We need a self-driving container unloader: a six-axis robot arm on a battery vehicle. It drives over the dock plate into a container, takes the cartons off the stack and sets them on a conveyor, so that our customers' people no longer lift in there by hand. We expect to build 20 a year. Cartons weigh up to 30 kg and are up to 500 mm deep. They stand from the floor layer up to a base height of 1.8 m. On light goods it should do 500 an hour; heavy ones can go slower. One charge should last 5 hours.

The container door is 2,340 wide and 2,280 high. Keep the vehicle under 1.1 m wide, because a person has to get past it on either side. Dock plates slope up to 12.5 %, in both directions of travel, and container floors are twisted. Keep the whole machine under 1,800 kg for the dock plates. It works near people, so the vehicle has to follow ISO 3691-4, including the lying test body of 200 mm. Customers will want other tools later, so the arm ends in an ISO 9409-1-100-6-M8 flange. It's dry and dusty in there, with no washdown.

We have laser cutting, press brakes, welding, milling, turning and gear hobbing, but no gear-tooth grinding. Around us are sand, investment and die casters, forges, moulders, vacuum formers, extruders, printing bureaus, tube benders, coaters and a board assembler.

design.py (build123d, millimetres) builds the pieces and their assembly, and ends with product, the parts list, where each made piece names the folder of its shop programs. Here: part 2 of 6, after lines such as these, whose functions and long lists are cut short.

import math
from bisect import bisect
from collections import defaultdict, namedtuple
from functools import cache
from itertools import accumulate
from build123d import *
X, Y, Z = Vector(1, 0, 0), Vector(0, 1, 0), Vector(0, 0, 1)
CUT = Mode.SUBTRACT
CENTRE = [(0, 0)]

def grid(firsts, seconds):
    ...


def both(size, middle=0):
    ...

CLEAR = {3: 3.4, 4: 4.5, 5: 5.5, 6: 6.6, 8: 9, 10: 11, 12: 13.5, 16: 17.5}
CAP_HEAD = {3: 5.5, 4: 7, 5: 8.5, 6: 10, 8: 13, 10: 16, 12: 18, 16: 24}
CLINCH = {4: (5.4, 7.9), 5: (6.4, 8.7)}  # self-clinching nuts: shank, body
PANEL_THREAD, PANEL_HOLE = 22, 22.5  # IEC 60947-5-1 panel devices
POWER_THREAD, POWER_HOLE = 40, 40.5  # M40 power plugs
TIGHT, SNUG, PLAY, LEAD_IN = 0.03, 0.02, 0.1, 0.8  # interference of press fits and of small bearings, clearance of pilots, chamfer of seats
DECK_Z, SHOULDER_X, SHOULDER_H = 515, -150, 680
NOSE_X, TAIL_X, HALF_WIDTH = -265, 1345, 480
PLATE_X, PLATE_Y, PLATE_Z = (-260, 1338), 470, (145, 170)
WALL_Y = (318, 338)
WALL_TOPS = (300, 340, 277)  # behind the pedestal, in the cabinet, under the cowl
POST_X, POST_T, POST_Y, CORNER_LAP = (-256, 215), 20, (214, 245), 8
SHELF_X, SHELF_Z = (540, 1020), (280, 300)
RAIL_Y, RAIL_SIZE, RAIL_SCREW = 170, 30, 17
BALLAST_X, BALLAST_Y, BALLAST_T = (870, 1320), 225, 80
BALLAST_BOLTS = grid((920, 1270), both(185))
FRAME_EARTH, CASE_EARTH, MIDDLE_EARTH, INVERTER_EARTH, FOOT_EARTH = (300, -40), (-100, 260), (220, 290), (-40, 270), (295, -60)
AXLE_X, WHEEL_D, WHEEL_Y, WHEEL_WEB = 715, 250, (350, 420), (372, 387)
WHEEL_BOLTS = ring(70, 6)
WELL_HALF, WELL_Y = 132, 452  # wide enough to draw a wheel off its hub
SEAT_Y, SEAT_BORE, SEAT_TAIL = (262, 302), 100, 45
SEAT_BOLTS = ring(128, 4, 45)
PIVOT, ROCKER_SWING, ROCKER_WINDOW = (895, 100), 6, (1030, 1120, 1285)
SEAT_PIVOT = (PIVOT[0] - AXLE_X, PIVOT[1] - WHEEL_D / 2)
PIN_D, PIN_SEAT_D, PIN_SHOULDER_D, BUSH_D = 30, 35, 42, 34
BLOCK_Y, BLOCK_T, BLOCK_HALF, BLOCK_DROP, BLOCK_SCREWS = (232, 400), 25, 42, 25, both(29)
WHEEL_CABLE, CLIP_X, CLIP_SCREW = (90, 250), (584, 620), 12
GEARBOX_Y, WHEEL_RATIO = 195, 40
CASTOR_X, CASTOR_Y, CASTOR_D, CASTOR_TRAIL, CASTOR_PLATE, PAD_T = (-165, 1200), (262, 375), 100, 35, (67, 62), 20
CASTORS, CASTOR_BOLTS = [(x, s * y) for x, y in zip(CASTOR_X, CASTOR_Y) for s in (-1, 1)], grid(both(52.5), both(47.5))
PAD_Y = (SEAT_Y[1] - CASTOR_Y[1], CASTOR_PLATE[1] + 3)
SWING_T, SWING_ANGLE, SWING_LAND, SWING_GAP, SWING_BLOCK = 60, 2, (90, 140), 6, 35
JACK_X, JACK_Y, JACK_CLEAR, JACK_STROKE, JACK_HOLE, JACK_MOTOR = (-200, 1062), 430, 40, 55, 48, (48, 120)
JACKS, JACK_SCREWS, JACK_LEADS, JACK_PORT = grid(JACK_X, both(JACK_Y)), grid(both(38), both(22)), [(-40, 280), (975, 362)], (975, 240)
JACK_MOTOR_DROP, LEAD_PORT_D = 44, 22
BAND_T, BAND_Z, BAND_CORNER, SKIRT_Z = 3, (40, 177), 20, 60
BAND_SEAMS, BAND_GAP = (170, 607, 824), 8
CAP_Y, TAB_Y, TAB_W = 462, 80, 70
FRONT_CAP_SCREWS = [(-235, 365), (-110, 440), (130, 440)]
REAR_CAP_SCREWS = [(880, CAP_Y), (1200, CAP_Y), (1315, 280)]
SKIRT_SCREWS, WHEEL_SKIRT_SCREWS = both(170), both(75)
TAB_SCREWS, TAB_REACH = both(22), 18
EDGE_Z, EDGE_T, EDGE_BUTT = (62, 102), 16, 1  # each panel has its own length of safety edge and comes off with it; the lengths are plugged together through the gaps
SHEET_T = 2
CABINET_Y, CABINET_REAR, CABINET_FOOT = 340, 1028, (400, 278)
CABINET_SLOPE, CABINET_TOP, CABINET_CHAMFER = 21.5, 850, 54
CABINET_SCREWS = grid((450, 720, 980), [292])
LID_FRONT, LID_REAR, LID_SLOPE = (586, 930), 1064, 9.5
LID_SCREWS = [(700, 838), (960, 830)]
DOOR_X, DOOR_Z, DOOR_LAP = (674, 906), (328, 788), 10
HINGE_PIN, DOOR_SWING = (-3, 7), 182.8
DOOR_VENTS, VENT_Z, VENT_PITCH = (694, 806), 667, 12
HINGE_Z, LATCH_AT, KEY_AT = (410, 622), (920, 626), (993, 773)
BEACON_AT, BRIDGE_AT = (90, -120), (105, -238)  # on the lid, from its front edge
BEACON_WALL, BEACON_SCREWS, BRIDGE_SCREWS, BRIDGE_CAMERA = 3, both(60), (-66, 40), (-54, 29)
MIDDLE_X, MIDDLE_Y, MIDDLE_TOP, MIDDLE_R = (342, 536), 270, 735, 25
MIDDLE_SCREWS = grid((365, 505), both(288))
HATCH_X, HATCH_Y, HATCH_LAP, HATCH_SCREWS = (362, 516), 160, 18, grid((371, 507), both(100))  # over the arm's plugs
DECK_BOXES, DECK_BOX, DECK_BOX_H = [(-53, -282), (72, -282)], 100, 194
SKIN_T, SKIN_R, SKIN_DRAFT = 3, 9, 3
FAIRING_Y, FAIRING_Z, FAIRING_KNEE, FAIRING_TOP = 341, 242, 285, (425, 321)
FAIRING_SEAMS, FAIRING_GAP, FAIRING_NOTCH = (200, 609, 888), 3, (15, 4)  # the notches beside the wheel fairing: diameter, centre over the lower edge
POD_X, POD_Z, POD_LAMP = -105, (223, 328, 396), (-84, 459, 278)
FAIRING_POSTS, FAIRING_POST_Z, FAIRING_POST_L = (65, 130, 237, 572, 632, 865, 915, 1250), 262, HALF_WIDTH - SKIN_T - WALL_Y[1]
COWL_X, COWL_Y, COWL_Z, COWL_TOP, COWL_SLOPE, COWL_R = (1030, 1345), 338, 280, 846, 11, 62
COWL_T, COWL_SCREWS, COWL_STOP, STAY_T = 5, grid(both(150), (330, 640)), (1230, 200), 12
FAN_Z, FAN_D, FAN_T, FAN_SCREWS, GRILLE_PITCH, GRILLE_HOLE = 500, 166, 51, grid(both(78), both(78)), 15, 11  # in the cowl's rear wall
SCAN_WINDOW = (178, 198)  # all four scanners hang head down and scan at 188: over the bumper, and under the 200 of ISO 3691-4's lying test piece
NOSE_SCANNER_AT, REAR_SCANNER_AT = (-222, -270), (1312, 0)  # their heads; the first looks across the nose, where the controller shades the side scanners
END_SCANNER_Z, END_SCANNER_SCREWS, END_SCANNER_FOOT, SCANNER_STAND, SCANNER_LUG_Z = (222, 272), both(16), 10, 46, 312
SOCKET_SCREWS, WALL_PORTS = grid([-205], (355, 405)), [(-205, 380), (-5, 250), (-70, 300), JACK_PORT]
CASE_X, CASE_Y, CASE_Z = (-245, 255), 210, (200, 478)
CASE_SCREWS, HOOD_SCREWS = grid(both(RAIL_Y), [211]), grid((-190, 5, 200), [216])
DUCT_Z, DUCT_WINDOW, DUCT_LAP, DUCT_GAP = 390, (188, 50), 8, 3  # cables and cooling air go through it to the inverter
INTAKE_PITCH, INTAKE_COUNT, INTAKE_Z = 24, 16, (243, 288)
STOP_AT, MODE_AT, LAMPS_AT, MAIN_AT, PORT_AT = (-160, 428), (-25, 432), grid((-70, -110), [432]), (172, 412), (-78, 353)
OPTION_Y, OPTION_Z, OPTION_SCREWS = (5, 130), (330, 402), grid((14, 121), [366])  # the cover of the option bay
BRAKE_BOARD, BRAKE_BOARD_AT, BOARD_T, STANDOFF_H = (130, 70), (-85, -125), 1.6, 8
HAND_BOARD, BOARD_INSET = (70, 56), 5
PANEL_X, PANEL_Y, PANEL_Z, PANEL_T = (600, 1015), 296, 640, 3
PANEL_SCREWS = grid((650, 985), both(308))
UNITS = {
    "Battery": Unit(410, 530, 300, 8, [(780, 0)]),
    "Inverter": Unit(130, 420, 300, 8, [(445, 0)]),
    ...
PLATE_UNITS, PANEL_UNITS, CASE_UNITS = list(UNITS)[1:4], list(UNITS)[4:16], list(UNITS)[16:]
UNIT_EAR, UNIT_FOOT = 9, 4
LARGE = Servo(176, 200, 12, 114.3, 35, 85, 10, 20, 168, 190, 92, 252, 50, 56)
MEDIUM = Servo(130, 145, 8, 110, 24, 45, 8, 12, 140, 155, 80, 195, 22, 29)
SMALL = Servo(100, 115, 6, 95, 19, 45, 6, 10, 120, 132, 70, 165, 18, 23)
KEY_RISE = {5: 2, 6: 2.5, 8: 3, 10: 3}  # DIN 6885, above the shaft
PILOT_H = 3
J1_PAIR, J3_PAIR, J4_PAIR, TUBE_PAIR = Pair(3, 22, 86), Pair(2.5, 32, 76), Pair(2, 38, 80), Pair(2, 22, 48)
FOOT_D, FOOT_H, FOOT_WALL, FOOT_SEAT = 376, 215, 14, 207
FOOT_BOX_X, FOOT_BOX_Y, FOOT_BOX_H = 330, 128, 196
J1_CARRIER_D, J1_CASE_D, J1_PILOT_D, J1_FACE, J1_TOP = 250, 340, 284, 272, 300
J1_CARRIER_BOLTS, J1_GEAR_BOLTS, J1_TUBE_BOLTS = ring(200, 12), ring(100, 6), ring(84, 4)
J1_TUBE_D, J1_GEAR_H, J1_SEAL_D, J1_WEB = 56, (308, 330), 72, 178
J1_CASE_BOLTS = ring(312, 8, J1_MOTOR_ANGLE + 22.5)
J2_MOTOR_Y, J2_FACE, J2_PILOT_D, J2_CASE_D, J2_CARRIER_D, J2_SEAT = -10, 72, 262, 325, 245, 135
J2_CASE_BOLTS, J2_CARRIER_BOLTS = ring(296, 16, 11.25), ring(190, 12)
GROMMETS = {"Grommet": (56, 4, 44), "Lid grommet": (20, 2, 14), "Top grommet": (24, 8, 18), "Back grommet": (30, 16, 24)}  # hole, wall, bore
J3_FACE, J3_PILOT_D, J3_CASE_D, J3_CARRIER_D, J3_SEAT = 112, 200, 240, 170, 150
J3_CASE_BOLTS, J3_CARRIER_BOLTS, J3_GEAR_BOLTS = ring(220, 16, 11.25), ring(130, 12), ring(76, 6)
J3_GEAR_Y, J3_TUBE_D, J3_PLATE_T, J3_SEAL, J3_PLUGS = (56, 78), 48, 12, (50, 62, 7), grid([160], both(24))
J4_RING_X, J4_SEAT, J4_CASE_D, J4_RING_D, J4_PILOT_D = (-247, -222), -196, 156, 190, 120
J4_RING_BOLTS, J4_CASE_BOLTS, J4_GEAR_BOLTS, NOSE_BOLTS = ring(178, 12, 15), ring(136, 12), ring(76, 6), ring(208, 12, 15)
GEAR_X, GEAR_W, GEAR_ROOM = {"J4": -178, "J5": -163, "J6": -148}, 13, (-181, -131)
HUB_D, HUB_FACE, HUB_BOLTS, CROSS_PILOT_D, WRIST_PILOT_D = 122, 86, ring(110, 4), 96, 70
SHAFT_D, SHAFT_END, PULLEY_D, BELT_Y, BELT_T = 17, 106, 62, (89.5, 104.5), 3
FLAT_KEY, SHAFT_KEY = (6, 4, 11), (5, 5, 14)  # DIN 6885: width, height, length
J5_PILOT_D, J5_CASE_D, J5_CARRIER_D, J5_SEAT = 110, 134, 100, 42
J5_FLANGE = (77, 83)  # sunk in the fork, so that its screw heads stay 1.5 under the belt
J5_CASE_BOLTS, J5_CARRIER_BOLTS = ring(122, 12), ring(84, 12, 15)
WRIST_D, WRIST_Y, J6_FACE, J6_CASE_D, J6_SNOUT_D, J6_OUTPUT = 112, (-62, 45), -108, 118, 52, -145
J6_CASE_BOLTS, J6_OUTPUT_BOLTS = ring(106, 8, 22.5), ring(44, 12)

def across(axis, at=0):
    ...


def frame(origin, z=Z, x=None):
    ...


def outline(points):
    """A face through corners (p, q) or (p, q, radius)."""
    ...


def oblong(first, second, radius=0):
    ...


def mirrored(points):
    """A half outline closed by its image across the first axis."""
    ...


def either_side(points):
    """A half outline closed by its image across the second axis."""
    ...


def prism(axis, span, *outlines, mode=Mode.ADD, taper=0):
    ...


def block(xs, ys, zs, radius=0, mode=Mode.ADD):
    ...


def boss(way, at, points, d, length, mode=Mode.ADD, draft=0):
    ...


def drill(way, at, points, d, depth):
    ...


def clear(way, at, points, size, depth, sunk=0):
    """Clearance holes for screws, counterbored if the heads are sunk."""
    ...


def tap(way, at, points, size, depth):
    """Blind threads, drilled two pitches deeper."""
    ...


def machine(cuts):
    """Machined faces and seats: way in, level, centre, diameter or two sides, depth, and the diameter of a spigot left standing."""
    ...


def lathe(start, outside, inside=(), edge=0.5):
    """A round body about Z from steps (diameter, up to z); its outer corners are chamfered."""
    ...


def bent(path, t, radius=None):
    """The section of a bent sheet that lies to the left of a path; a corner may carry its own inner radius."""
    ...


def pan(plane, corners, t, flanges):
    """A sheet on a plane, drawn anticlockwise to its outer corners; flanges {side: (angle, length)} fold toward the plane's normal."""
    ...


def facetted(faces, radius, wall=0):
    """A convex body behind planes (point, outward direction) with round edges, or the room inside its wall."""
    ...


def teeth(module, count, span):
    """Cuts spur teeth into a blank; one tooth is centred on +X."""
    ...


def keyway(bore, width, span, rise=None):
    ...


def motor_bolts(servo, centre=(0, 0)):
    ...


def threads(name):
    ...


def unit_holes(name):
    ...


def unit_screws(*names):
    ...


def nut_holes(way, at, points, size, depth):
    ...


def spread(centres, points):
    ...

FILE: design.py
def make_controller_rail():
    with BuildPart() as rail:
        block(CASE_X, both(RAIL_SIZE / 2), (0, RAIL_SIZE))
        for way, end in zip((X, -X), CASE_X):
            tap(way, end, [(0, RAIL_SCREW)], 5, 12)
    return rail.part


def make_controller_tab():
    low, high = PLATE_Z[1] + RAIL_SCREW, CASE_SCREWS[0][1]
    with BuildPart() as tab:
        prism(X, (0, BAND_T), oblong(both(10), (low - 8, high + 8), 3))
        clear(X, 0, grid([0], (low, high)), 5, BAND_T)
    return tab.part


def make_ballast():
    with BuildPart() as ballast:
        block(BALLAST_X, both(BALLAST_Y), (-BALLAST_T, 0), 30)
        clear(-Z, 0, BALLAST_BOLTS, 16, BALLAST_T)
    return ballast.part


# Running gear; y along the axle

def stop_land(swing, xs, z):
    """Two corners of the rocker, from its axle, that lie level at height z when it has swung so far."""
    return spread([SEAT_PIVOT], turned_by([(x - PIVOT[0], z - PIVOT[1]) for x in xs], -swing))


def make_drive_seat():
    """The rocker's beam, from the axle; it serves left and right."""
    (pivot, _), end = SEAT_PIVOT, CASTOR_X[1] + SEAT_TAIL - AXLE_X
    hump = stop_land(-ROCKER_SWING, (AXLE_X + 50, AXLE_X - 10), SHELF_Z[0])
    heel = stop_land(ROCKER_SWING, (ROCKER_WINDOW[0] + 15, ROCKER_WINDOW[0] - 45), PLATE_Z[0])
    with BuildPart() as seat:
        prism(Y, SEAT_Y, [(-68, -68, 24), (45, -68), (pivot + 35, -62), (370, -45, 30), (415, -5, 30), (end, -5, 8), (end, 55, 8), (385, 55, 20), *heel, (pivot, 11), (110, 11, 20),
                          (62, 68, 20), (32, 90, 20), *hump, (-30, 90, 20), (-68, 62, 20)])
        machine(drive_seat_cuts())
        clear(Y, SEAT_Y[0], SEAT_BOLTS, 8, SEAT_Y[1] - SEAT_Y[0])
    return seat.part


def drive_seat_cuts():
    return [(-Y, SEAT_Y[1], at, d, SEAT_Y[1] - SEAT_Y[0]) for at, d in (((0, 0), SEAT_BORE), (SEAT_PIVOT, PIN_SEAT_D))]


def make_castor_pad():
    with BuildPart() as pad:
        block(both(CASTOR_PLATE[0]), PAD_Y, (0, PAD_T))
        drill(Z, 0, CASTOR_BOLTS, 10, PAD_T)
    return pad.part


def make_rocker_pin():
    inner, outer = BLOCK_Y
    return turned(inner, [(PIN_D - 0.04, inner + BLOCK_T + PLAY), (PIN_SEAT_D + 2 * TIGHT, SEAT_Y[1]), (PIN_SHOULDER_D, outer - PLAY), (PIN_D - 0.04, outer + BLOCK_T)], edge=1)


def make_swing_axle():
    """From its pin. The lands on its back meet the main plate at the ends of its swing; the castors' pads are welded to its ends."""
    end, under = CASTOR_Y[0] + PAD_Y[0], PLATE_Z[0] - PIVOT[1]
    land = turned_by([(y, under) for y in (SWING_LAND[0], SWING_LAND[1] + 12)], -SWING_ANGLE)
    with BuildPart() as axle:
        prism(X, both(SWING_T / 2), either_side([(70, -40, 30), (end, 18), (end, under + 15), (end - 15, under + 15), *land[::-1], (60, under - 7)]))
        machine([(-X, SWING_T / 2, (0, 0), PIN_SEAT_D, SWING_T)])
    return axle.part


def make_axle_pin():
    end = SWING_BLOCK + BLOCK_T
    return turned(-end, [(PIN_D - 0.04, PLAY - SWING_BLOCK), (PIN_SEAT_D + 2 * TIGHT, SWING_T / 2), (PIN_SHOULDER_D, SWING_BLOCK - PLAY), (PIN_D - 0.04, end)], edge=1)


def make_pivot_block():
    height = PLATE_Z[0] - PIVOT[1]
    with BuildPart() as bearing:
        prism(Y, both(BLOCK_T / 2), oblong(both(BLOCK_HALF), (-BLOCK_DROP, height), 2))
        machine([(-Y, BLOCK_T / 2, (0, 0), BUSH_D, BLOCK_T)])
        clear(Z, -BLOCK_DROP, grid(BLOCK_SCREWS, [0]), 10, BLOCK_DROP + height)
    return bearing.part


def make_pivot_bush():
    return turned(-BLOCK_T / 2, [(BUSH_D + 2 * TIGHT, BLOCK_T / 2)], [(PIN_D + 0.04, BLOCK_T / 2)])


def make_jack_case():
    """From the underside of the main plate, with its motor toward +x."""
    with BuildPart() as case:
        lathe(-83, [(64, -12), (JACK_HOLE - 2, 24)])
        block(both(50), both(36), (-12, 0), 8)
        block((0, 52), both(12), (-66, -12))
        boss(X, JACK_MOTOR[0], [(0, -JACK_MOTOR_DROP)], 60, JACK_MOTOR[1] - JACK_MOTOR[0])
        drill(Z, -83, CENTRE, 36.1, 105)
        clear(-Z, 0, JACK_SCREWS, 8, 12)
    return case.part


def make_jack_foot():
    low = JACK_CLEAR - PLATE_Z[0]
    return turned(low, [(72, low + 18), (36, 21.9)], edge=2)


def make_wheel_gearbox_case():
    with BuildPart() as case:
        lathe(GEARBOX_Y, [(100, SEAT_Y[0] - 18), (110, SEAT_Y[0]), (SEAT_BORE - PLAY, 338)], [(SMALL.pilot, GEARBOX_Y + 4), (34.2, 250), (60.2, 338)])
        for span, size in (((GEARBOX_Y, GEARBOX_Y + 16), SMALL.square), ((SEAT_Y[0] - 18, SEAT_Y[0]), 114)):
            block(both(size / 2), both(size / 2), span, 8)
        drill(Z, GEARBOX_Y, CENTRE, SMALL.pilot, 4)
        drill(Z, GEARBOX_Y, CENTRE, 34.2, 55)
        drill(Z, 250, CENTRE, 60.2, 20)
        threads("Wheel gearbox case")
    return case.part


def make_wheel_gearbox_output():
    with BuildPart() as output:
        lathe(251, [(60, 339), (96, WHEEL_WEB[0]), (50, WHEEL_WEB[0] + 8)], [(34.2, 265), (0, WHEEL_WEB[0] + 8)])
        threads("Wheel gearbox output")
    return output.part


def make_wheel_gearbox_input():
    end = GEARBOX_Y + SMALL.reach
    with BuildPart() as sleeve:
        lathe(GEARBOX_Y + 6, [(34, 264.8)], [(SMALL.shaft, end), (0, 264.8)])
        keyway(SMALL.shaft, SMALL.key, (GEARBOX_Y, end))
    return sleeve.part


def make_drive_wheel():
    with BuildPart() as wheel:
        lathe(WHEEL_Y[0], [(WHEEL_D, WHEEL_Y[1])], [(180, WHEEL_WEB[0]), (50, WHEEL_WEB[1]), (180, WHEEL_Y[1])], edge=3)
        clear(Z, WHEEL_WEB[0], WHEEL_BOLTS, 10, WHEEL_WEB[1] - WHEEL_WEB[0])
    return wheel.part


def make_cable_clip():
    drop = SHELF_Z[0] - WHEEL_CABLE[1]
    with BuildPart() as clip:
        block(both(8), (-10, CLIP_SCREW + 7), (-drop - 10, 0), 3)
        drill(X, -8, [(0, -drop)], 12, 16)
        clear(-Z, 0, [(0, CLIP_SCREW)], 5, drop + 10)
    return clip.part


def make_castor_plate():
    with BuildPart() as plate:
        block(*map(both, CASTOR_PLATE), (-8, 0), 10)
        boss(-Z, -8, CENTRE, 90, 10)
        drill(Z, -18, CENTRE, 40.2, 14)
        clear(-Z, 0, CASTOR_BOLTS, 10, 8)
    return plate.part


def make_castor_fork():
    axle = (CASTOR_TRAIL, CASTOR_D / 2 - PLATE_Z[0])
    with BuildPart() as fork:
        lathe(-30, [(88, -18.1), (40, -4.1)])
        for span in ((-36, -28), (28, 36)):
            prism(Y, span, [(-24, -28), (24, -28), (axle[0] + 26, axle[1] - 18, 16), (axle[0] - 16, axle[1] - 18, 16)])
        boss(Y, -30, [axle], 20, 60)
    return fork.part


def make_castor_wheel():
    with BuildPart() as wheel:
        lathe(-27.8, [(CASTOR_D, 27.8)], [(20.1, 27.8)], edge=3)
    return wheel.part


# Bumper band

def band(path, low):
    with BuildPart() as wall:
        prism(Z, (low, BAND_Z[1]), bent(path, BAND_T, 8))
    return wall.part


def opposite(shape):
    with BuildPart() as image:
        add(mirror(shape, Plane.XZ, mode=Mode.PRIVATE))
    return image.part


def make_right_front_bumper():
    return band([(BAND_SEAMS[0] - 1, HALF_WIDTH), (NOSE_X + BAND_CORNER, HALF_WIDTH), (NOSE_X, HALF_WIDTH - BAND_CORNER), (NOSE_X, 1)], BAND_Z[0])


def make_left_front_bumper():
    return opposite(make_right_front_bumper())


def make_rear_bumper():
    return band([(TAIL_X, BAND_GAP / 2), (TAIL_X, HALF_WIDTH - BAND_CORNER), (TAIL_X - BAND_CORNER, HALF_WIDTH), (BAND_SEAMS[2] + BAND_GAP / 2, HALF_WIDTH)], SKIRT_Z)


def make_front_cap():
    x, y, c = NOSE_X + BAND_T, HALF_WIDTH - BAND_T, BAND_CORNER + 4
    with BuildPart() as cap:
        prism(Z, both(BAND_T / 2), [(x, 345), (-205, 345), (-205, 400, 10), (BAND_SEAMS[0] - 2, 400), (BAND_SEAMS[0] - 2, y), (x + c, y), (x, y - c)])
        clear(Z, -BAND_T, FRONT_CAP_SCREWS, 5, 2 * BAND_T)
    return cap.part


def make_rear_cap():
    x, y, c, start = TAIL_X - BAND_T, HALF_WIDTH - BAND_T, BAND_CORNER + 4, BAND_SEAMS[2] + BAND_GAP / 2 + 1
    with BuildPart() as cap:
        prism(Z, both(BAND_T / 2), [(start, y), (start, WELL_Y), (1296, WELL_Y, 6), (1296, 255), (x, 255), (x, y - c), (x - c, y)])
        clear(Z, -BAND_T, REAR_CAP_SCREWS, 5, 2 * BAND_T)
    return cap.part


def make_bumper_tab():
    with BuildPart() as tab:
        block((-TAB_REACH, 12), both(TAB_W / 2), (0, BAND_T))
        clear(Z, 0, grid([0], TAB_SCREWS), 5, BAND_T)
    return tab.part


def skirt(length, low, screws):
    top = PLATE_Z[1] + BAND_T
    with BuildPart() as panel:
        prism(X, both((length - BAND_GAP) / 2), bent([(HALF_WIDTH, low), (HALF_WIDTH, top), (CAP_Y - 14, top)], BAND_T))
        clear(-Z, top, grid(screws, [CAP_Y]), 5, BAND_T)
    return panel.part


def make_side_skirt():
    return skirt(BAND_SEAMS[1] - BAND_SEAMS[0], SKIRT_Z, SKIRT_SCREWS)


def make_wheel_skirt():
    return skirt(BAND_SEAMS[2] - BAND_SEAMS[1], BAND_Z[0], WHEEL_SKIRT_SCREWS)


def edge_length(path):
    with BuildPart() as edge:
        prism(Z, EDGE_Z, bent(path, EDGE_T))
        fillet([e for e in edge.edges().filter_by(Plane.XY) if e.center().Y > HALF_WIDTH + EDGE_T - 1], 10)
    return edge.part


def make_safety_edge():
    """Round a rear corner; turned over, it serves the other side."""
    return edge_length([(BAND_SEAMS[2] + EDGE_BUTT / 2, HALF_WIDTH), (TAIL_X, HALF_WIDTH, BAND_CORNER - 4), (TAIL_X, EDGE_BUTT / 2)])


def make_side_edge():
    return edge_length(grid(both((BAND_SEAMS[1] - BAND_SEAMS[0] - EDGE_BUTT) / 2), [HALF_WIDTH]))


def make_wheel_edge():
    return edge_length(grid(both((BAND_SEAMS[2] - BAND_SEAMS[1] - EDGE_BUTT) / 2), [HALF_WIDTH]))


# Cabinet

def cabinet_edge(z):
    return CABINET_FOOT[0] + (z - CABINET_FOOT[1]) * math.tan(math.radians(CABINET_SLOPE)), z


def hinge_screws(x):
    return [(x, z + q) for z in HINGE_Z for q in both(10)]


def latch_screws():
    return grid([LATCH_AT[0]], both(12, LATCH_AT[1]))


def side_nuts():
    return LID_SCREWS + hinge_screws(DOOR_X[0] - 16) + latch_screws()


def make_right_cabinet_side():
    low, knee = CABINET_FOOT[1], WALL_TOPS[0] + 4
    corners = [(432, low), (CABINET_REAR, low), (CABINET_REAR, CABINET_TOP), cabinet_edge(CABINET_TOP), cabinet_edge(knee), (432, cabinet_edge(knee)[1] - 8)]
    with BuildPart() as side:
        pan(across(Y, CABINET_Y), corners, SHEET_T, {3: (45, CABINET_CHAMFER)})
        prism(Y, (CABINET_Y - SHEET_T, CABINET_Y), oblong((DOOR_X[0] + DOOR_LAP, DOOR_X[1] - DOOR_LAP), (DOOR_Z[0] + 2 * DOOR_LAP, DOOR_Z[1] - 45), 6), mode=CUT)
        clear(-Y, CABINET_Y, CABINET_SCREWS, 5, SHEET_T)
        nut_holes(-Y, CABINET_Y, side_nuts(), 4, SHEET_T)
        drill(-Y, CABINET_Y, [KEY_AT], PANEL_HOLE, SHEET_T)
    return side.part


def make_left_cabinet_side():
    return opposite(make_right_cabinet_side())


def make_cabinet_front():
    """Drawn along its slope, from the lower end of the corner flanges."""
    rise = math.cos(math.radians(CABINET_SLOPE))
    half, length, arch = CABINET_Y - (CABINET_CHAMFER + SHEET_T) * math.sqrt(0.5) - 0.1, (CABINET_TOP - WALL_TOPS[0] - 4) / rise, (MIDDLE_TOP - WALL_TOPS[0] - 13) / rise
    with BuildPart() as front:
        prism(Z, (-SHEET_T, 0), mirrored([(arch, MIDDLE_Y + 6, 40), (0, MIDDLE_Y + 6), (0, half), (length, half)]))
    return front.part


def make_door():
    with BuildPart() as door:
        with BuildSketch(across(Y, SHEET_T)):
            add(outline(oblong(DOOR_X, DOOR_Z, 4)))
            with Locations((sum(DOOR_X) / 2, DOOR_Z[1] - 24)):
                RectangleRounded(DOOR_X[1] - DOOR_X[0] - 24, 22, 3, mode=CUT)
            with Locations(*[(x + VENT_PITCH * k, VENT_Z) for x in DOOR_VENTS for k in range(7)]):
                SlotOverall(30, 7, rotation=90, mode=CUT)
        extrude(amount=SHEET_T)
        nut_holes(Y, 0, hinge_screws(DOOR_X[0] + 20), 4, SHEET_T)
    return door.part


def make_hinge_frame_leaf():
    with BuildPart() as leaf:
        block((-22, -3), (0, 3), both(18))
        for z in (-18, 9):
            block((-8, -3), (0, 7), (z, z + 9))
            boss(Z, z, [HINGE_PIN], 10, 9)
        boss(Z, -9, [HINGE_PIN], 4, 18)
        clear(Y, 0, grid([-16], both(10)), 4, 3)
    return leaf.part

def make_hinge_door_leaf():
    with BuildPart() as leaf:
        block((3, 28), (SHEET_T, SHEET_T + 3), both(18))
        block((-3, 8), (3.5, 8), both(8.9))
        boss(Z, -8.9, [HINGE_PIN], 7.6, 17.8)
        drill(Z, -9, [HINGE_PIN], 4.1, 18)
        clear(Y, 0, grid([20], both(10)), 4, 6)
    return leaf.part


def make_door_latch():
    with BuildPart() as latch:
        prism(Y, (0, 5), oblong(both(8), both(20), 3))
        for at, d, length in ((5, 12, 2.5), (7.5, 7, 4.6), (12.1, 11, 1.5)):
            boss(Y, at, CENTRE, d, length)
        clear(Y, 0, grid([0], both(12)), 4, 5)
    return latch.part


def make_latch_bar():
    with BuildPart() as bar:
        prism(Y, (7.55, 12.05), oblong((-29, 7), both(5.5), 3))
        prism(Y, (SHEET_T + 0.05, 8), oblong((-29, -23), both(5.5), 2.9))
        drill(Y, 7, CENTRE, 7.1, 6)
    return bar.part


def lid_frame():
    return Pos(LID_FRONT[0], 0, LID_FRONT[1]) * Rot(0, LID_SLOPE, 0)


def lid_fittings():
    return [(BEACON_AT[0], BEACON_AT[1] + q) for q in BEACON_SCREWS], [(BRIDGE_AT[0], BRIDGE_AT[1] + q) for q in BRIDGE_SCREWS]


def make_cabinet_lid():
    """Drawn level, from its front edge."""
    length, half = (LID_REAR - LID_FRONT[0]) / math.cos(math.radians(LID_SLOPE)), CABINET_Y + SHEET_T
    screws = [(p.X, p.Z) for p in ((lid_frame().inverse() * Pos(x, 0, z)).position for x, z in LID_SCREWS)]
    with BuildPart() as lid:
        pan(Plane((0, 0, 0), X, -Z), mirrored([(0, 42 - half), (44, -half), (length, -half)]), SHEET_T, {side: (90, 98) for side in (0, 1, 3, 4, 5)})
        for span in ((half - SHEET_T, half), (-half, SHEET_T - half)):
            prism(Y, span, [(50, -98), (length, -40), (length, -98)], mode=CUT)
        clear(Y, -half, screws, 4, 2 * half)
        nut_holes(-Z, 0, sum(lid_fittings(), []), 4, SHEET_T)
        drill(-Z, 0, [BEACON_AT, BRIDGE_AT], GROMMETS["Lid grommet"][0], SHEET_T)
    return lid.part


def beacon_seat():
    return Pos(0, 0, 40) * Rot(0, -LID_SLOPE, 0)


def make_beacon_base():
    rise, under = math.tan(math.radians(LID_SLOPE)), 40 - BEACON_WALL / math.cos(math.radians(LID_SLOPE))
    with BuildPart() as base:
        block(both(12), both(70), (0, 4), 6)
        prism(Y, both(50), [(-48, 0), (48, 0), (48, 40 + 48 * rise, 4), (-48, 40 - 48 * rise, 4)])
        prism(Y, both(47), [(-45, 0), (45, 0), (45, under + 45 * rise), (-45, under - 45 * rise)], mode=CUT)
        with Locations(beacon_seat()):
            Cylinder(PANEL_HOLE / 2, 10, mode=CUT)
        clear(Z, 0, grid([0], BEACON_SCREWS), 4, 4)
    return base.part


def make_roof_bridge():
    with BuildPart() as bridge:
        prism(X, both(20), bent([(-78, 0), (-52, 0), (-52, 56), (28, 56), (28, 0), (47, 0)], SHEET_T))
        clear(Z, 0, grid([0], BRIDGE_SCREWS), 4, SHEET_T)
        drill(Y, BRIDGE_CAMERA[0], [(0, BRIDGE_CAMERA[1])], PANEL_HOLE, SHEET_T)
    return bridge.part


def make_middle_cover():
    floor, foot, inner = PLATE_Z[1], MIDDLE_Y + 30, MIDDLE_Y - SHEET_T
    with BuildPart() as cover:
        prism(X, MIDDLE_X, bent([(-foot, floor), (-inner, floor), (-inner, MIDDLE_TOP - SHEET_T, MIDDLE_R), (inner, MIDDLE_TOP - SHEET_T, MIDDLE_R), (inner, floor), (foot, floor)], SHEET_T))
        clear(Z, floor, MIDDLE_SCREWS, 5, SHEET_T)
        block((HATCH_X[0] + HATCH_LAP, HATCH_X[1] - HATCH_LAP), both(HATCH_Y - HATCH_LAP), (MIDDLE_TOP - SHEET_T, MIDDLE_TOP), 10, CUT)
        nut_holes(-Z, MIDDLE_TOP, HATCH_SCREWS, 4, SHEET_T)
    return cover.part


def make_middle_hatch():
    with BuildPart() as hatch:
        block(HATCH_X, both(HATCH_Y), (0, SHEET_T), 8)
        clear(Z, 0, HATCH_SCREWS, 4, SHEET_T)
    return hatch.part


def duct_window(grown=0, z=0):
    return oblong(both(DUCT_WINDOW[0] + grown), both(DUCT_WINDOW[1] + grown, z), 10 + grown)


def make_middle_front():
    inner, top = MIDDLE_Y - SHEET_T, MIDDLE_TOP - SHEET_T
    with BuildPart() as front:
        prism(X, (0, SHEET_T), [(-inner, PLATE_Z[1] + 4), (inner, PLATE_Z[1] + 4), (inner, top, MIDDLE_R), (-inner, top, MIDDLE_R)])
        prism(X, (0, SHEET_T), oblong(both(FOOT_BOX_Y - 5), (DECK_Z + 8, DECK_Z + FOOT_BOX_H - 4), 10), duct_window(z=DUCT_Z), mode=CUT)
        drill(X, 0, [INVERTER_EARTH], GROMMETS["Lid grommet"][0], SHEET_T)
        nut_holes(X, 0, [MIDDLE_EARTH], 5, SHEET_T)
    return front.part


def make_deck_box():
    with BuildPart() as box:
        block(both(DECK_BOX / 2), both(DECK_BOX / 2), (0, DECK_BOX_H), 6)
        block(both(DECK_BOX / 2 - 3), both(DECK_BOX / 2 - 3), (0, DECK_BOX_H), 3, CUT)
    return box.part


def make_deck_box_floor():
    with BuildPart() as floor:
        block(both(DECK_BOX / 2 - 3), both(25), (0, BAND_T), 4)
        clear(Z, 0, grid(both(25), [0]), 6, BAND_T)
    return floor.part


def make_deck_box_cap():
    with BuildPart() as cap:
        block(both(DECK_BOX / 2), both(DECK_BOX / 2), (0, 4), 6)
        block(both(DECK_BOX / 2 - 3), both(DECK_BOX / 2 - 3), (-16, 0), 3)
        block(both(DECK_BOX / 2 - 6), both(DECK_BOX / 2 - 6), (-16, 0), 2, CUT)
    return cap.part


def make_electrical_panel():
    foot, low = WALL_Y[0] - 1, SHELF_Z[1] + PANEL_T
    with BuildPart() as panel:
        prism(X, PANEL_X, bent([(foot, low), (PANEL_Y, low), (PANEL_Y, PANEL_Z), (-PANEL_Y, PANEL_Z), (-PANEL_Y, low), (-foot, low)], PANEL_T))
        prism(Y, both(PANEL_Y), oblong((PANEL_X[0] + 70, PANEL_X[1] - 70), (low + 50, PANEL_Z - 50), 20), mode=CUT)
        clear(-Z, low, PANEL_SCREWS, 5, PANEL_T)
        nut_holes(-Z, PANEL_Z, unit_screws(*PANEL_UNITS), 5, PANEL_T)
    return panel.part


# Formed fairings and cowl; each is the skin of a few convex bodies, trimmed to a box

def leaning(way, toward, angle=SKIN_DRAFT):
    return way * math.cos(math.radians(angle)) + toward * math.sin(math.radians(angle))


def fairing_body(front, rear, outer, *faces):
    return [((0, outer, 0), Y), ((0, 250, 0), -Y), ((0, 0, 150), -Z), ((front, outer, 0), leaning(-X, Y)), ((rear, outer, 0), leaning(X, Y)), *faces]


def sill_body(front, rear):
    inner, top = FAIRING_TOP
    return fairing_body(front, rear, HALF_WIDTH, ((0, inner, top), (0, top - FAIRING_KNEE, HALF_WIDTH - inner)), ((0, inner, top), leaning(Z, Y)))


def skin_form(name):
    """The bodies, their edge radius and the box of a formed cover, on the right side."""
    gap, (first, second, third), (low, step, top) = FAIRING_GAP / 2, FAIRING_SEAMS, POD_Z
    ys, zs = (FAIRING_Y, HALF_WIDTH + 1), (FAIRING_Z, 600)
    if name == "pod":
        lower = fairing_body(POD_X, 170, HALF_WIDTH, (POD_LAMP, (-1, 1, 0)), ((0, HALF_WIDTH, step), leaning(Z, Y)), ((51, HALF_WIDTH, step), (62, 8, 101)))
        upper = fairing_body(POD_X + 13, 260, HALF_WIDTH - 14, ((POD_LAMP[0] + 12, POD_LAMP[1] - 12, 0), (-1, 1, 0)), ((0, FAIRING_Y, top), leaning(Z, Y)), ((0, 436, top - 6), (0, 24, 30)), ((88, FAIRING_Y, top), (78, 8, 107)))
        return [sill_body(60, first + 80), lower, upper], SKIN_R, ((POD_X - 20, first - gap), ys, (low, 600))
    if name == "rear":
        (inner, knee), sin, cos = FAIRING_TOP, math.sin(math.radians(29.5)), math.cos(math.radians(29.5))
        wide, high = HALF_WIDTH - inner, knee - FAIRING_KNEE
        wedge = fairing_body(760, 1322, HALF_WIDTH, ((950, inner, knee), leaning(Vector(-sin, 0, cos), Y)), ((950, inner, knee), (-wide * sin, 1.5 * high * cos, wide * cos)), ((0, FAIRING_Y, 522), leaning(Z, Y)), ((1310, 468, 0), (1, 1, 0)))
        return [sill_body(third - 80, 1100), wedge], SKIN_R, ((third + gap, TAIL_X), ys, zs)
    if name == "cowl":
        front, rear = COWL_X
        faces = [((front, s * COWL_Y, 0), leaning(s * Y, X)) for s in (1, -1)] + [((front, 0, COWL_TOP), leaning(Z, X, COWL_SLOPE)), ((rear, 0, 0), X), ((front - 150, 0, 0), -X), ((front, 0, COWL_Z - 110), leaning(-Z, X))]
        return [faces], COWL_R, ((front, rear + 1), both(COWL_Y + 1), (COWL_Z, COWL_TOP + 1))
    start, end = (first, second) if name == "sill" else (second, third)
    half = (end - start) / 2 - gap
    return [sill_body(-half - 80, half + 80)], SKIN_R, (both(half), ys, zs)


def skin(name, screws=(), wall=SKIN_T, notches=()):
    bodies, radius, box = skin_form(name)
    with BuildPart() as cover:
        add([facetted(faces, radius) for faces in bodies])
        add([facetted(faces, radius, wall) for faces in bodies], mode=CUT)
        block(*box, mode=Mode.INTERSECT)
        if screws:
            clear(-Y, HALF_WIDTH, grid(screws, [FAIRING_POST_Z]), 6, SKIN_T)
        if notches:
            drill(-Y, HALF_WIDTH, grid(notches, [FAIRING_Z + FAIRING_NOTCH[1]]), FAIRING_NOTCH[0], SKIN_T)
    return cover.part


def fairing_middles():
    return [(a + b) / 2 for a, b in zip(FAIRING_SEAMS, FAIRING_SEAMS[1:])]


def pod_lamp_frame(side=1):
    return frame((POD_LAMP[0], side * POD_LAMP[1], POD_LAMP[2]), Vector(-1, side, 0).normalized(), Z)


def make_right_pod():
    with BuildPart() as pod:
        add(skin("pod", FAIRING_POSTS[:2]))
        with Locations(pod_lamp_frame()):
            Cylinder(PANEL_HOLE / 2, 4 * SKIN_T, mode=CUT)
    return pod.part


def make_left_pod():
    return opposite(make_right_pod())


def sill(notched):
    """Both sides come off one tool, and differ in the end that is notched."""
    posts = [x - fairing_middles()[0] for x in FAIRING_POSTS[2:4]]
    return skin("sill", posts, notches=[posts[notched]])


def make_sill_fairing():
    return sill(1)


def make_left_sill_fairing():
    return sill(0)


def make_wheel_fairing():
    return skin("wheel", [x - fairing_middles()[1] for x in FAIRING_POSTS[4:6]])


def make_right_rear_fairing():
    return skin("rear", FAIRING_POSTS[6:], notches=FAIRING_POSTS[6:7])


def make_left_rear_fairing():
    return opposite(make_right_rear_fairing())


def cowl_stop_frame():
    x, y = COWL_STOP
    return Pos(x, y, COWL_TOP - (x - COWL_X[0]) * math.tan(math.radians(COWL_SLOPE))) * Rot(0, COWL_SLOPE, 0)


def grille():
    holes = [(GRILLE_PITCH * (k + row % 2 / 2), GRILLE_PITCH * row * math.sqrt(0.75)) for row in range(-6, 7) for k in range(-6, 7)]
    return [at for at in holes if math.hypot(*at) < FAN_D / 2]


def make_cowl_fan():
    with BuildPart() as fan:
        prism(X, (-FAN_T, 0), oblong(both(FAN_D / 2 + 7), both(FAN_D / 2 + 7), 10))
        drill(-X, 0, CENTRE, FAN_D, FAN_T)
        boss(X, -FAN_T, CENTRE, 70, FAN_T - 6)
        prism(X, (-FAN_T, 4 - FAN_T), *(turned_by(oblong(both(FAN_D / 2 + 2), both(3)), angle) for angle in (45, 135)))
        with BuildSketch(across(X, -FAN_T)):
            for radius in range(FAN_D // 2 - 9, 40, -10):
                Circle(radius)
                Circle(radius - 2, mode=CUT)
        extrude(amount=3)
        threads("Cowl fan")
    return fan.part


def make_cowl():
    with BuildPart() as cowl:
        add(skin("cowl", wall=COWL_T))
        clear(-X, COWL_X[1], COWL_SCREWS + spread([(0, FAN_Z)], FAN_SCREWS), 5, COWL_T)
        drill(-X, COWL_X[1], spread([(0, FAN_Z)], grille()), GRILLE_HOLE, COWL_T)
        with Locations(cowl_stop_frame()):
            Cylinder(PANEL_HOLE / 2, 4 * SKIN_T, mode=CUT)
    return cowl.part


def make_cowl_stay():
    back, floor, heights = COWL_X[1] - COWL_T, PLATE_Z[1], sorted({z for _, z in COWL_SCREWS})
    with BuildPart() as stay:
        prism(Y, both(STAY_T / 2), [(back - 66, floor), (back - 6, floor), (back, COWL_Z), (back, heights[-1] + 20, 4), (back - 28, heights[-1] + 20, 8)])
        tap(-X, back, grid([0], heights), 5, 10)
    return stay.part


def make_fairing_post():
    with BuildPart() as post:
        with BuildSketch():
            RegularPolygon(6.5, 6, major_radius=False)
        extrude(amount=FAIRING_POST_L)
        boss(-Z, 0, CENTRE, 6, 12)
        threads("Fairing post")
    return post.part


# Sensors, switches and bought units of the vehicle

def scanner_head(at, d, top, window):
    low, high = SCAN_WINDOW
    boss(-Z, top, [at], d, top - high, draft=12)
    boss(-Z, high, [at], window, high - low, draft=12)


def make_scanner():
    """From its back, which lies on y = 0."""
    with BuildPart() as scanner:
        prism(Z, (226, 306), [(-50, 0), (50, 0), (50, 102, 45), (-50, 102, 45)])
        scanner_head((0, 56), 88, 226, 72)
        threads("Scanner")
    return scanner.part


def end_scanner():
    """About its head; it looks toward +x."""
    prism(Z, END_SCANNER_Z, [(-37, -37), (27, -37, 26), (27, 37, 26), (-37, 37)])
    scanner_head((0, 0), 54, END_SCANNER_Z[0], 42)


def make_nose_scanner():
    """It hangs by a lug from the back of the pedestal's corner."""
    face = NOSE_SCANNER_AT[0] - POST_X[0] - POST_T
    with BuildPart() as scanner:
        end_scanner()
        block((face - END_SCANNER_FOOT, face), both(30), (END_SCANNER_Z[1], SCANNER_LUG_Z + 12))
        clear(-X, face, grid(END_SCANNER_SCREWS, [SCANNER_LUG_Z]), 5, END_SCANNER_FOOT)
    return scanner.part


def make_rear_scanner():
    """On a stand that rises behind its head."""
    floor = PLATE_Z[1]
    with BuildPart() as scanner:
        end_scanner()
        block((-SCANNER_STAND - 8, -29), both(30), (floor, floor + END_SCANNER_FOOT))
        block((-37, -29), both(30), (floor, END_SCANNER_Z[0]))
        clear(Z, floor, grid([-SCANNER_STAND], END_SCANNER_SCREWS), 5, END_SCANNER_FOOT)
    return scanner.part


def make_charging_socket():
    (x, low), (_, high) = SOCKET_SCREWS
    with BuildPart() as socket:
        prism(Y, (0, 26), oblong(both(24, x), (low - 13, high + 13), 5))
        drill(-Y, 26, grid(both(11, x), [(low + high) / 2]), 12, 16)
        clear(-Y, 26, SOCKET_SCREWS, 5, 26, 18)
    return socket.part


def panel_device(head):
    """A device for a 22 mm hole, with the panel's face at z = 0."""
    with BuildPart() as device:
        lathe(-30, [(19, -14), (PANEL_THREAD, 0), *head], edge=1.5)
    return device.part


def make_stop_button():
    return panel_device([(30, 5), (22, 12), (40, 26)])


def make_key_switch():
    return panel_device([(30, 4), (20, 9)])


def make_pilot_lamp():
    return panel_device([(26, 2), (16, 5)])


def make_corner_lamp():
    return panel_device([(36, 3), (24, 7)])


def make_roof_camera():
    return panel_device([(38, 12), (18, 28)])


def make_port_plug():
    return panel_device([(30, 8), (24, 32)])


def power_plug():
    return turned(-30, [(34, -14), (POWER_THREAD, 0), (52, 8), (46, 34), (32, 58)], edge=1.5)


def make_motor_plug():
    return power_plug()


def make_wrist_plug():
    return power_plug()


def make_power_nut():
    return turned(0, [(50, 6)], [(POWER_THREAD, 6)])


def make_hose_union():
    return panel_device([(30, 6), (20, 32)])


def make_main_switch():
    with BuildPart() as switch:
        add(panel_device([(30, 4)]))
        block(both(30), both(32), (0, 8), 5)
        prism(X, both(9), [(-30, 8), (28, 8), (8, 44, 4), (-30, 44, 4)])
    return switch.part


def make_service_port():
    with BuildPart() as port:
        add(panel_device([(30, 2)]))
        block(both(30), both(28), (0, 12), 3)
        block(both(22), both(20), (3, 12), 2, CUT)
    return port.part


def make_beacon_body():
    with BuildPart() as beacon:
        add(panel_device([(48, 72)]))
        boss(Z, 72, CENTRE, 30, 28)
        boss(Z, 100, CENTRE, 48, 12)
    return beacon.part


def make_beacon_lens():
    with BuildPart() as lens:
        lathe(72, [(49, 100)], [(42, 100)])
    return lens.part


def make_panel_nut():
    with BuildPart() as nut:
        lathe(0, [(29, 6)], [(PANEL_THREAD, 6)])
    return nut.part


def cased(name, fins=0):
    """A bought unit on a flanged foot, with its terminals toward -x."""
    length, width, height, screw, *_ = UNITS[name]
    with BuildPart() as unit:
        block(both(length / 2 + 2 * UNIT_EAR), both(width / 2), (0, UNIT_FOOT), 3)
        block(both(length / 2), both(width / 2), (UNIT_FOOT, height), 4)
        block((-length / 2, 18 - length / 2), both(width / 2), (height - 12, height), mode=CUT)
        if fins:
            prism(Z, (height - 14, height), *(oblong((30 - length / 2, length / 2), both(3, (k + 0.5 - fins / 2) * (width - 16) / fins)) for k in range(fins)), mode=CUT)
        clear(Z, 0, unit_holes(name), screw, UNIT_FOOT)
    return unit.part


def make_battery():
    return cased("Battery")


def make_inverter():
    return cased("Inverter", 14)


def make_vision_computer():
    return cased("Vision computer", 10)


def make_wheel_drive():
    return cased("Wheel drive", 4)


def make_converter():
    return cased("Converter", 5)


def make_safety_controller():
    return cased("Safety controller")


def make_network_switch():
    return cased("Network switch")


def make_contactor():
    return cased("Contactor")


def make_main_fuse():
    return cased("Main fuse")


def make_fuse_block():
    return cased("Fuse block")


def make_battery_isolator():
    """Its handle faces the left door."""
    side = -UNITS["Battery isolator"].width / 2
    with BuildPart() as isolator:
        add(cased("Battery isolator"))
        boss(-Y, side, [(8, 32)], 40, 6)
        prism(Y, (side - 6, side - 26), oblong(both(6, 8), both(24, 32), 4))
    return isolator.part


def make_precharge_relay():
    return cased("Precharge relay")


def make_branch_fuses():
    return cased("Branch fuses")


def make_jack_drive():
    return cased("Jack drive", 3)


def make_servo_amplifier():
    return cased("Servo amplifier", 12)


def make_power_unit():
    return cased("Power unit", 5)


def make_motion_computer():
    return cased("Motion computer")


def make_fan_tray():
    with BuildPart() as tray:
        add(cased("Fan tray"))
        fans = grid((-92, 0, 92), [52])
        drill(X, -15, fans, 80, 30)
        boss(X, -12, fans, 32, 24)
        block(both(2), both(136), (50, 54))
    return tray.part


def make_brake_relay():
    return cased("Brake relay")


def make_braking_resistor():
    """It stands on edge on its foot, with the fans' air on both sides."""
    unit = UNITS["Braking resistor"]
    with BuildPart() as resistor:
        add(cased("Braking resistor"))
        prism(Z, (UNIT_FOOT, unit.height), *(oblong(both(unit.length / 2), (s * unit.width / 4, s * unit.width / 2)) for s in (1, -1)), mode=CUT)
    return resistor.part


def make_vacuum_pump():
    length, width, height, screw, *_ = UNITS["Vacuum pump"]
    with BuildPart() as pump:
        block(both(length / 2 + 2 * UNIT_EAR), both(width / 2), (0, UNIT_FOOT), 3)
        boss(Z, UNIT_FOOT, grid(both(45), both(110)), 40, 40)
        boss(Y, -width / 2, [(0, 110)], 150, 190)
        prism(Y, (25, width / 2), oblong(both(length / 2 - 5), (30, height - 20), 30))
        boss(Z, height - 20, [(0, 100)], 70, 70)
        clear(Z, 0, unit_holes("Vacuum pump"), screw, UNIT_FOOT)
    return pump.part


def make_vacuum_tank():
    length, width, height, screw, *_ = UNITS["Vacuum tank"]
    with BuildPart() as tank:
        boss(Z, UNIT_FOOT, CENTRE, length - 10, height - 24)
        fillet(tank.edges().sort_by(Axis.Z)[-1], 50)
        boss(Z, height - 20, CENTRE, 40, 20)
        block(both(length / 2 + 2 * UNIT_EAR), both(width / 2), (0, UNIT_FOOT), 3)
        clear(Z, 0, unit_holes("Vacuum tank"), screw, UNIT_FOOT)
    return tank.part


# Arm controller

def board_holes(size, centre=(0, 0)):
    return grid(both(size[0] / 2 - BOARD_INSET, centre[0]), both(size[1] / 2 - BOARD_INSET, centre[1]))


def make_controller_tray():
    (front, rear), half, (low, top) = CASE_X, CASE_Y - SHEET_T, CASE_Z
    tall = (90, top - low - SHEET_T)
    with BuildPart() as tray:
        pan(Plane.XY.offset(low), [(front, -half), (rear, -half), (rear, half), (front, half)], SHEET_T, {0: (90, 28), 1: tall, 2: (90, 28), 3: tall})
        slots = grid([INTAKE_PITCH * (k + 0.5 - INTAKE_COUNT / 2) for k in range(INTAKE_COUNT)], INTAKE_Z)
        prism(X, (front, front + SHEET_T), *(oblong(both(5, y), both(20, z), 3) for y, z in slots), mode=CUT)
        prism(X, (rear - SHEET_T, rear), duct_window(z=DUCT_Z), mode=CUT)
        drill(X, front, [STOP_AT, MODE_AT, *LAMPS_AT, MAIN_AT, PORT_AT], PANEL_HOLE, SHEET_T)
        prism(X, (front, front + SHEET_T), oblong((OPTION_Y[0] + 20, OPTION_Y[1] - 20), (OPTION_Z[0] + 10, OPTION_Z[1] - 10), 4), mode=CUT)
        nut_holes(X, front, OPTION_SCREWS, 4, SHEET_T)
        nut_holes(Y, -half, HOOD_SCREWS, 4, 2 * half)
        nut_holes(X, front, CASE_SCREWS, 5, SHEET_T)
        nut_holes(-X, rear, [*CASE_SCREWS, CASE_EARTH], 5, SHEET_T)
        drill(Z, low, board_holes(BRAKE_BOARD, BRAKE_BOARD_AT), 4.2, SHEET_T)
        nut_holes(Z, low, unit_screws(*CASE_UNITS), 4, SHEET_T)
    return tray.part


def make_option_cover():
    with BuildPart() as cover:
        prism(X, (CASE_X[0] - SHEET_T, CASE_X[0]), oblong(OPTION_Y, OPTION_Z, 3))
        clear(-X, CASE_X[0], OPTION_SCREWS, 4, SHEET_T)
    return cover.part


def make_controller_hood():
    low, top = CASE_Z
    with BuildPart() as hood:
        prism(X, CASE_X, bent([(CASE_Y, low + 4), (CASE_Y, top), (-CASE_Y, top), (-CASE_Y, low + 4)], SHEET_T))
        clear(Y, -CASE_Y, HOOD_SCREWS, 4, 2 * CASE_Y)
    return hood.part


def make_duct_half():
    half, high = (side + DUCT_LAP for side in DUCT_WINDOW)
    with BuildPart() as duct:
        prism(X, (CASE_X[1], MIDDLE_X[0] - DUCT_GAP), bent([(-half, PLAY), (-half, high), (half, high), (half, PLAY)], SHEET_T))
    return duct.part


def make_edge_trim():
    with BuildPart() as trim:
        for span, grown in (((-2, 0), 1), ((0, SHEET_T), 0), ((SHEET_T, SHEET_T + 2), 3)):
            prism(X, span, duct_window(grown))
        prism(X, (-2, SHEET_T + 2), duct_window(-4), mode=CUT)
    return trim.part


def circuit_board(size):
    with BuildPart() as board:
        with BuildSketch():
            Rectangle(*size)
            with Locations(*board_holes(size)):
                Circle(1.6, mode=CUT)
        extrude(amount=BOARD_T)
    return board.part


def make_brake_board():
    return circuit_board(BRAKE_BOARD)


def make_hand_board():  # its lamp is for service, with the lid off
    return circuit_board(HAND_BOARD)


def clinch_nut(size):
    shank, d = CLINCH[size]
    with BuildPart() as nut:
        lathe(-0.9, [(shank, 0), (d, 2)], [(size, 2)], edge=0)
    return nut.part


def make_clinch_nut():
    return clinch_nut(5)


def make_small_clinch_nut():
    return clinch_nut(4)


def make_standoff():
    with BuildPart() as standoff:
        lathe(0, [(4.2, STANDOFF_H)], [(3, STANDOFF_H)], edge=0)
    return standoff.part


# Servo motors: flange face at z = 0, shaft along +z, plugs toward +x

def stator(servo):
    half, spare = servo.square / 2, CAP_HEAD[servo.bolt] / 2 + 3
    relief = servo.pcd / 2 * math.sqrt(0.5) - spare
    with BuildPart() as motor:
        block(both(half), both(half), (-servo.body, 0), servo.square / 9)
        prism(Z, (-servo.body, -servo.flange), *(oblong((a * relief, a * 2 * half), (b * relief, b * 2 * half), spare) for a, b in grid((1, -1), (1, -1))), mode=CUT)
        lathe(-servo.length, [(servo.cap, -servo.brake), (min(servo.square - 8, servo.pcd - 2 * spare), 1 - servo.body)], edge=servo.square / 40)
        boss(Z, 0, CENTRE, servo.pilot - PLAY, PILOT_H)
        block((half - 1, half + servo.plug), both(servo.box), (-servo.body, 1.3 * servo.plug - servo.body + 8), 2)
        block((0, servo.cap / 2 + 0.6 * servo.plug), both(servo.cap / 6), (4 - servo.length, 4 + servo.cap / 3.5 - servo.length), 2)
        drill(-Z, PILOT_H, CENTRE, servo.shaft + 0.1, PILOT_H + 40)
        clear(-Z, 0, motor_bolts(servo), servo.bolt, servo.flange)
    return motor.part


def shaft_key(d, width, span):
    prism(X, (0, d / 2 + KEY_RISE[width]), oblong(both(width / 2), span, width / 2))


def rotor(servo):
    with BuildPart() as shaft:
        lathe(-39.9, [(servo.shaft, servo.reach)])
        shaft_key(servo.shaft, servo.key, (servo.reach * 0.3, servo.reach - 3))
        if servo is LARGE:
            threads("Large rotor")
    return shaft.part


def make_large_stator():
    return stator(LARGE)


def make_large_rotor():
    return rotor(LARGE)


def make_slew_stator():
    return stator(LARGE)


def make_slew_rotor():
    return rotor(LARGE)


def make_elbow_stator():
    return stator(MEDIUM)


def make_elbow_rotor():
    return rotor(MEDIUM)


def make_wrist_stator():
    return stator(SMALL)


def make_wrist_rotor():
    return rotor(SMALL)


def make_wheel_stator():
    return stator(SMALL)


def make_wheel_rotor():
    return rotor(SMALL)


# Spur gears. The flanks bear 670 MPa at peak torque at most, and run at 8 m/s within WORK_SPEEDS.
# With no gear grinder these are hobbed last, from steel that is already hardened and tempered, so that no quench distorts them

def tip(module, count):
    return module * (count + 2)


def pinion(pair, servo, width, hub_d, hub, screw):
    """Teeth from z = 0 up, the hub below; keyed, with a set screw opposite the key."""
    with BuildPart() as gear:
        lathe(-hub, [(hub_d, 0), (tip(pair.module, pair.pinion), width)], [(servo.shaft, width)])
        teeth(pair.module, pair.pinion, (0, width))
        keyway(servo.shaft, servo.key, (-hub, width))
        drill(-X, 0, [(0, -hub / 2)], screw, hub_d)
    return gear.part


def wheel(pair, width, bore, recess_d, recess, bolts):
    """A gear that is screwed to the flange of a reducer, which lies at z = 0."""
    with BuildPart() as gear:
        lathe(0, [(tip(pair.module, pair.wheel), width)], [(bore, width - recess), (recess_d, width)])
        teeth(pair.module, pair.wheel, (0, width))
        clear(Z, 0, bolts, 6, width - recess)
    return gear.part


def tube_gear(bore):
    with BuildPart() as gear:
        lathe(0, [(tip(TUBE_PAIR.module, TUBE_PAIR.wheel), GEAR_W)], [(bore, GEAR_W)])
        teeth(TUBE_PAIR.module, TUBE_PAIR.wheel, (0, GEAR_W))
        keyway(bore, FLAT_KEY[0], (0, GEAR_W), FLAT_KEY[1] / 2)
    return gear.part


def make_j1_pinion():
    return pinion(J1_PAIR, LARGE, J1_GEAR_H[1] - J1_GEAR_H[0], 56, 50, 8)


def make_j1_gear():
    return wheel(J1_PAIR, J1_GEAR_H[1] - J1_GEAR_H[0], 80, 120, 10, J1_GEAR_BOLTS)


def make_j3_pinion():
    return pinion(J3_PAIR, MEDIUM, J3_GEAR_Y[1] - J3_GEAR_Y[0], 44, 13, 6)


def make_j3_gear():
    return wheel(J3_PAIR, J3_GEAR_Y[1] - J3_GEAR_Y[0], 62, 96, 10, J3_GEAR_BOLTS)


def make_j4_pinion():
    return pinion(J4_PAIR, SMALL, GEAR_W, 35, 32, 5)


def make_j4_gear():
    return wheel(J4_PAIR, GEAR_W, 62, 92, 6, J4_GEAR_BOLTS)


def make_wrist_pinion():
    return pinion(TUBE_PAIR, SMALL, GEAR_W, 35, 14, 5)


def make_j5_gear():
    return tube_gear(48)


def make_j6_gear():
    return tube_gear(29)


# Reducers: z is the link's own measure along the joint. Flanges of motors, hubs and tubes that close a greased room are set in sealant

def turned(start, outside, inside=(), tapped=None, edge=0.5):
    with BuildPart() as piece:
        lathe(start, outside, inside, edge)
        if tapped:
            threads(tapped)
    return piece.part


def reducer_case(start, outside, bore, way, at, bolts, size, sunk):
    with BuildPart() as case:
        lathe(start, outside, [(bore + 0.2, outside[-1][1])])
        clear(way, at, bolts, size, outside[-1][1] - start, sunk)
    return case.part


def grooved(d, z, end):
    """The steps of a pilot with the groove for a 3 mm O-ring."""
    return [(d - PLAY, z - 2), (d - 4.6, z + 2), (d - PLAY, end)]


def o_ring(d):
    with BuildPart() as seal:
        Torus(d / 2 - 0.8, 1.5)
    return seal.part


def make_j1_reducer_case():
    return reducer_case(FOOT_H + 3, [(J1_CASE_D, J1_FACE), *grooved(J1_PILOT_D, J1_FACE + 10, J1_TOP)], J1_CARRIER_D, Z, FOOT_H + 3, J1_CASE_BOLTS, 12, 14)


def make_j1_reducer_carrier():
    return turned(FOOT_SEAT, [(J1_CARRIER_D - PLAY, J1_TOP)], [(60, 262), (88.2, 270.2), (80.2, J1_GEAR_H[0] - 13), (118, J1_TOP)], "J1 reducer carrier")


def make_j1_reducer_input():
    return turned(262.2, [(88, 270), (80, J1_GEAR_H[0] - 12.8), (116, J1_GEAR_H[0]), (80, J1_GEAR_H[0] + 6)], [(62, J1_GEAR_H[0] + 6)], "J1 reducer input")


def make_j1_o_ring():
    return o_ring(J1_PILOT_D)


def make_j2_reducer_case():
    return reducer_case(40, [*grooved(J2_PILOT_D, J2_FACE - 10, J2_FACE), (J2_CASE_D, 98)], J2_CARRIER_D, -Z, 98, J2_CASE_BOLTS, 10, 11)


def make_j2_reducer_carrier():
    return turned(42, [(J2_CARRIER_D - PLAY, J2_SEAT)], [(52.2, 102), (30, J2_SEAT)], "J2 reducer carrier")


def make_j2_reducer_input():
    end = J2_MOTOR_Y + LARGE.reach
    with BuildPart() as gear:
        lathe(20, [(52, end + 17)], [(LARGE.shaft, end), (CLEAR[8], end + 17)])
        keyway(LARGE.shaft, LARGE.key, (20, end))
    return gear.part


def make_j2_o_ring():
    return o_ring(J2_PILOT_D)


def make_j3_reducer_case():
    return reducer_case(86, [*grooved(J3_PILOT_D, J3_FACE - 10, J3_FACE), (J3_CASE_D, 134)], J3_CARRIER_D, -Z, 134, J3_CASE_BOLTS, 8, 9)


def make_j3_reducer_carrier():
    return turned(88, [(J3_CARRIER_D - PLAY, J3_SEAT)], [(92.2, 92.2), (62.2, 121.8), (70.2, 130), (52, J3_SEAT - J3_SEAL[2]), (J3_SEAL[1], J3_SEAT)], "J3 reducer carrier")


def make_j3_reducer_input():
    return turned(J3_GEAR_Y[1] - 6, [(62, J3_GEAR_Y[1]), (92, 92), (62, 122), (70, 129.8)], [(52, 129.8)], "J3 reducer input")


def make_j3_o_ring():
    return o_ring(J3_PILOT_D)

def make_j4_reducer_case():
    return turned(J4_RING_X[1] + 0.1, [(J4_CASE_D, J4_SEAT)], [(66.2, J4_SEAT)], "J4 reducer case")


def make_j4_reducer_output():
    front, back = J4_RING_X
    return turned(front - PILOT_H, [(J4_PILOT_D - PLAY, front), (J4_RING_D, back)], [(62, front + 2), (66.2, back)], "J4 reducer output")


def make_j4_reducer_input():
    face = GEAR_X["J4"]
    return turned(J4_RING_X[0] + 2.2, [(66, J4_SEAT + 0.2), (90, face), (62, face + 6)], [(55, face + 6)], "J4 reducer input")


def make_j5_reducer_case():
    return reducer_case(52, [(J5_PILOT_D - PLAY, J5_FLANGE[0]), (J5_CASE_D, J5_FLANGE[1])], J5_CARRIER_D, -Z, J5_FLANGE[1], J5_CASE_BOLTS, 5, 0)


def make_j5_reducer_carrier():
    with BuildPart() as carrier:
        lathe(J5_SEAT, [(J5_CARRIER_D - PLAY, HUB_FACE)], [(0, 50), (30.2, HUB_FACE)])
        clear(-Z, HUB_FACE, J5_CARRIER_BOLTS, 6, HUB_FACE - J5_SEAT, 6)
    return carrier.part


def make_j5_reducer_input():
    with BuildPart() as shaft:
        lathe(50.2, [(30, HUB_FACE - 1), (22, HUB_FACE), (SHAFT_D, SHAFT_END)])
        shaft_key(SHAFT_D, SHAFT_KEY[0], both(SHAFT_KEY[2] / 2, sum(BELT_Y) / 2))
    return shaft.part


def make_j6_reducer_case():
    with BuildPart() as case:
        lathe(43, [(J6_SNOUT_D - PLAY, -J6_FACE), (J6_CASE_D, 140)], [(SHAFT_D + 0.1, 112), (90.2, 140)])
        clear(-Z, 140, J6_CASE_BOLTS, 5, 140 + J6_FACE, 6)
    return case.part


def make_j6_reducer_output():
    return turned(112.1, [(90, PILOT_H - J6_OUTPUT)], tapped="J6 reducer output")
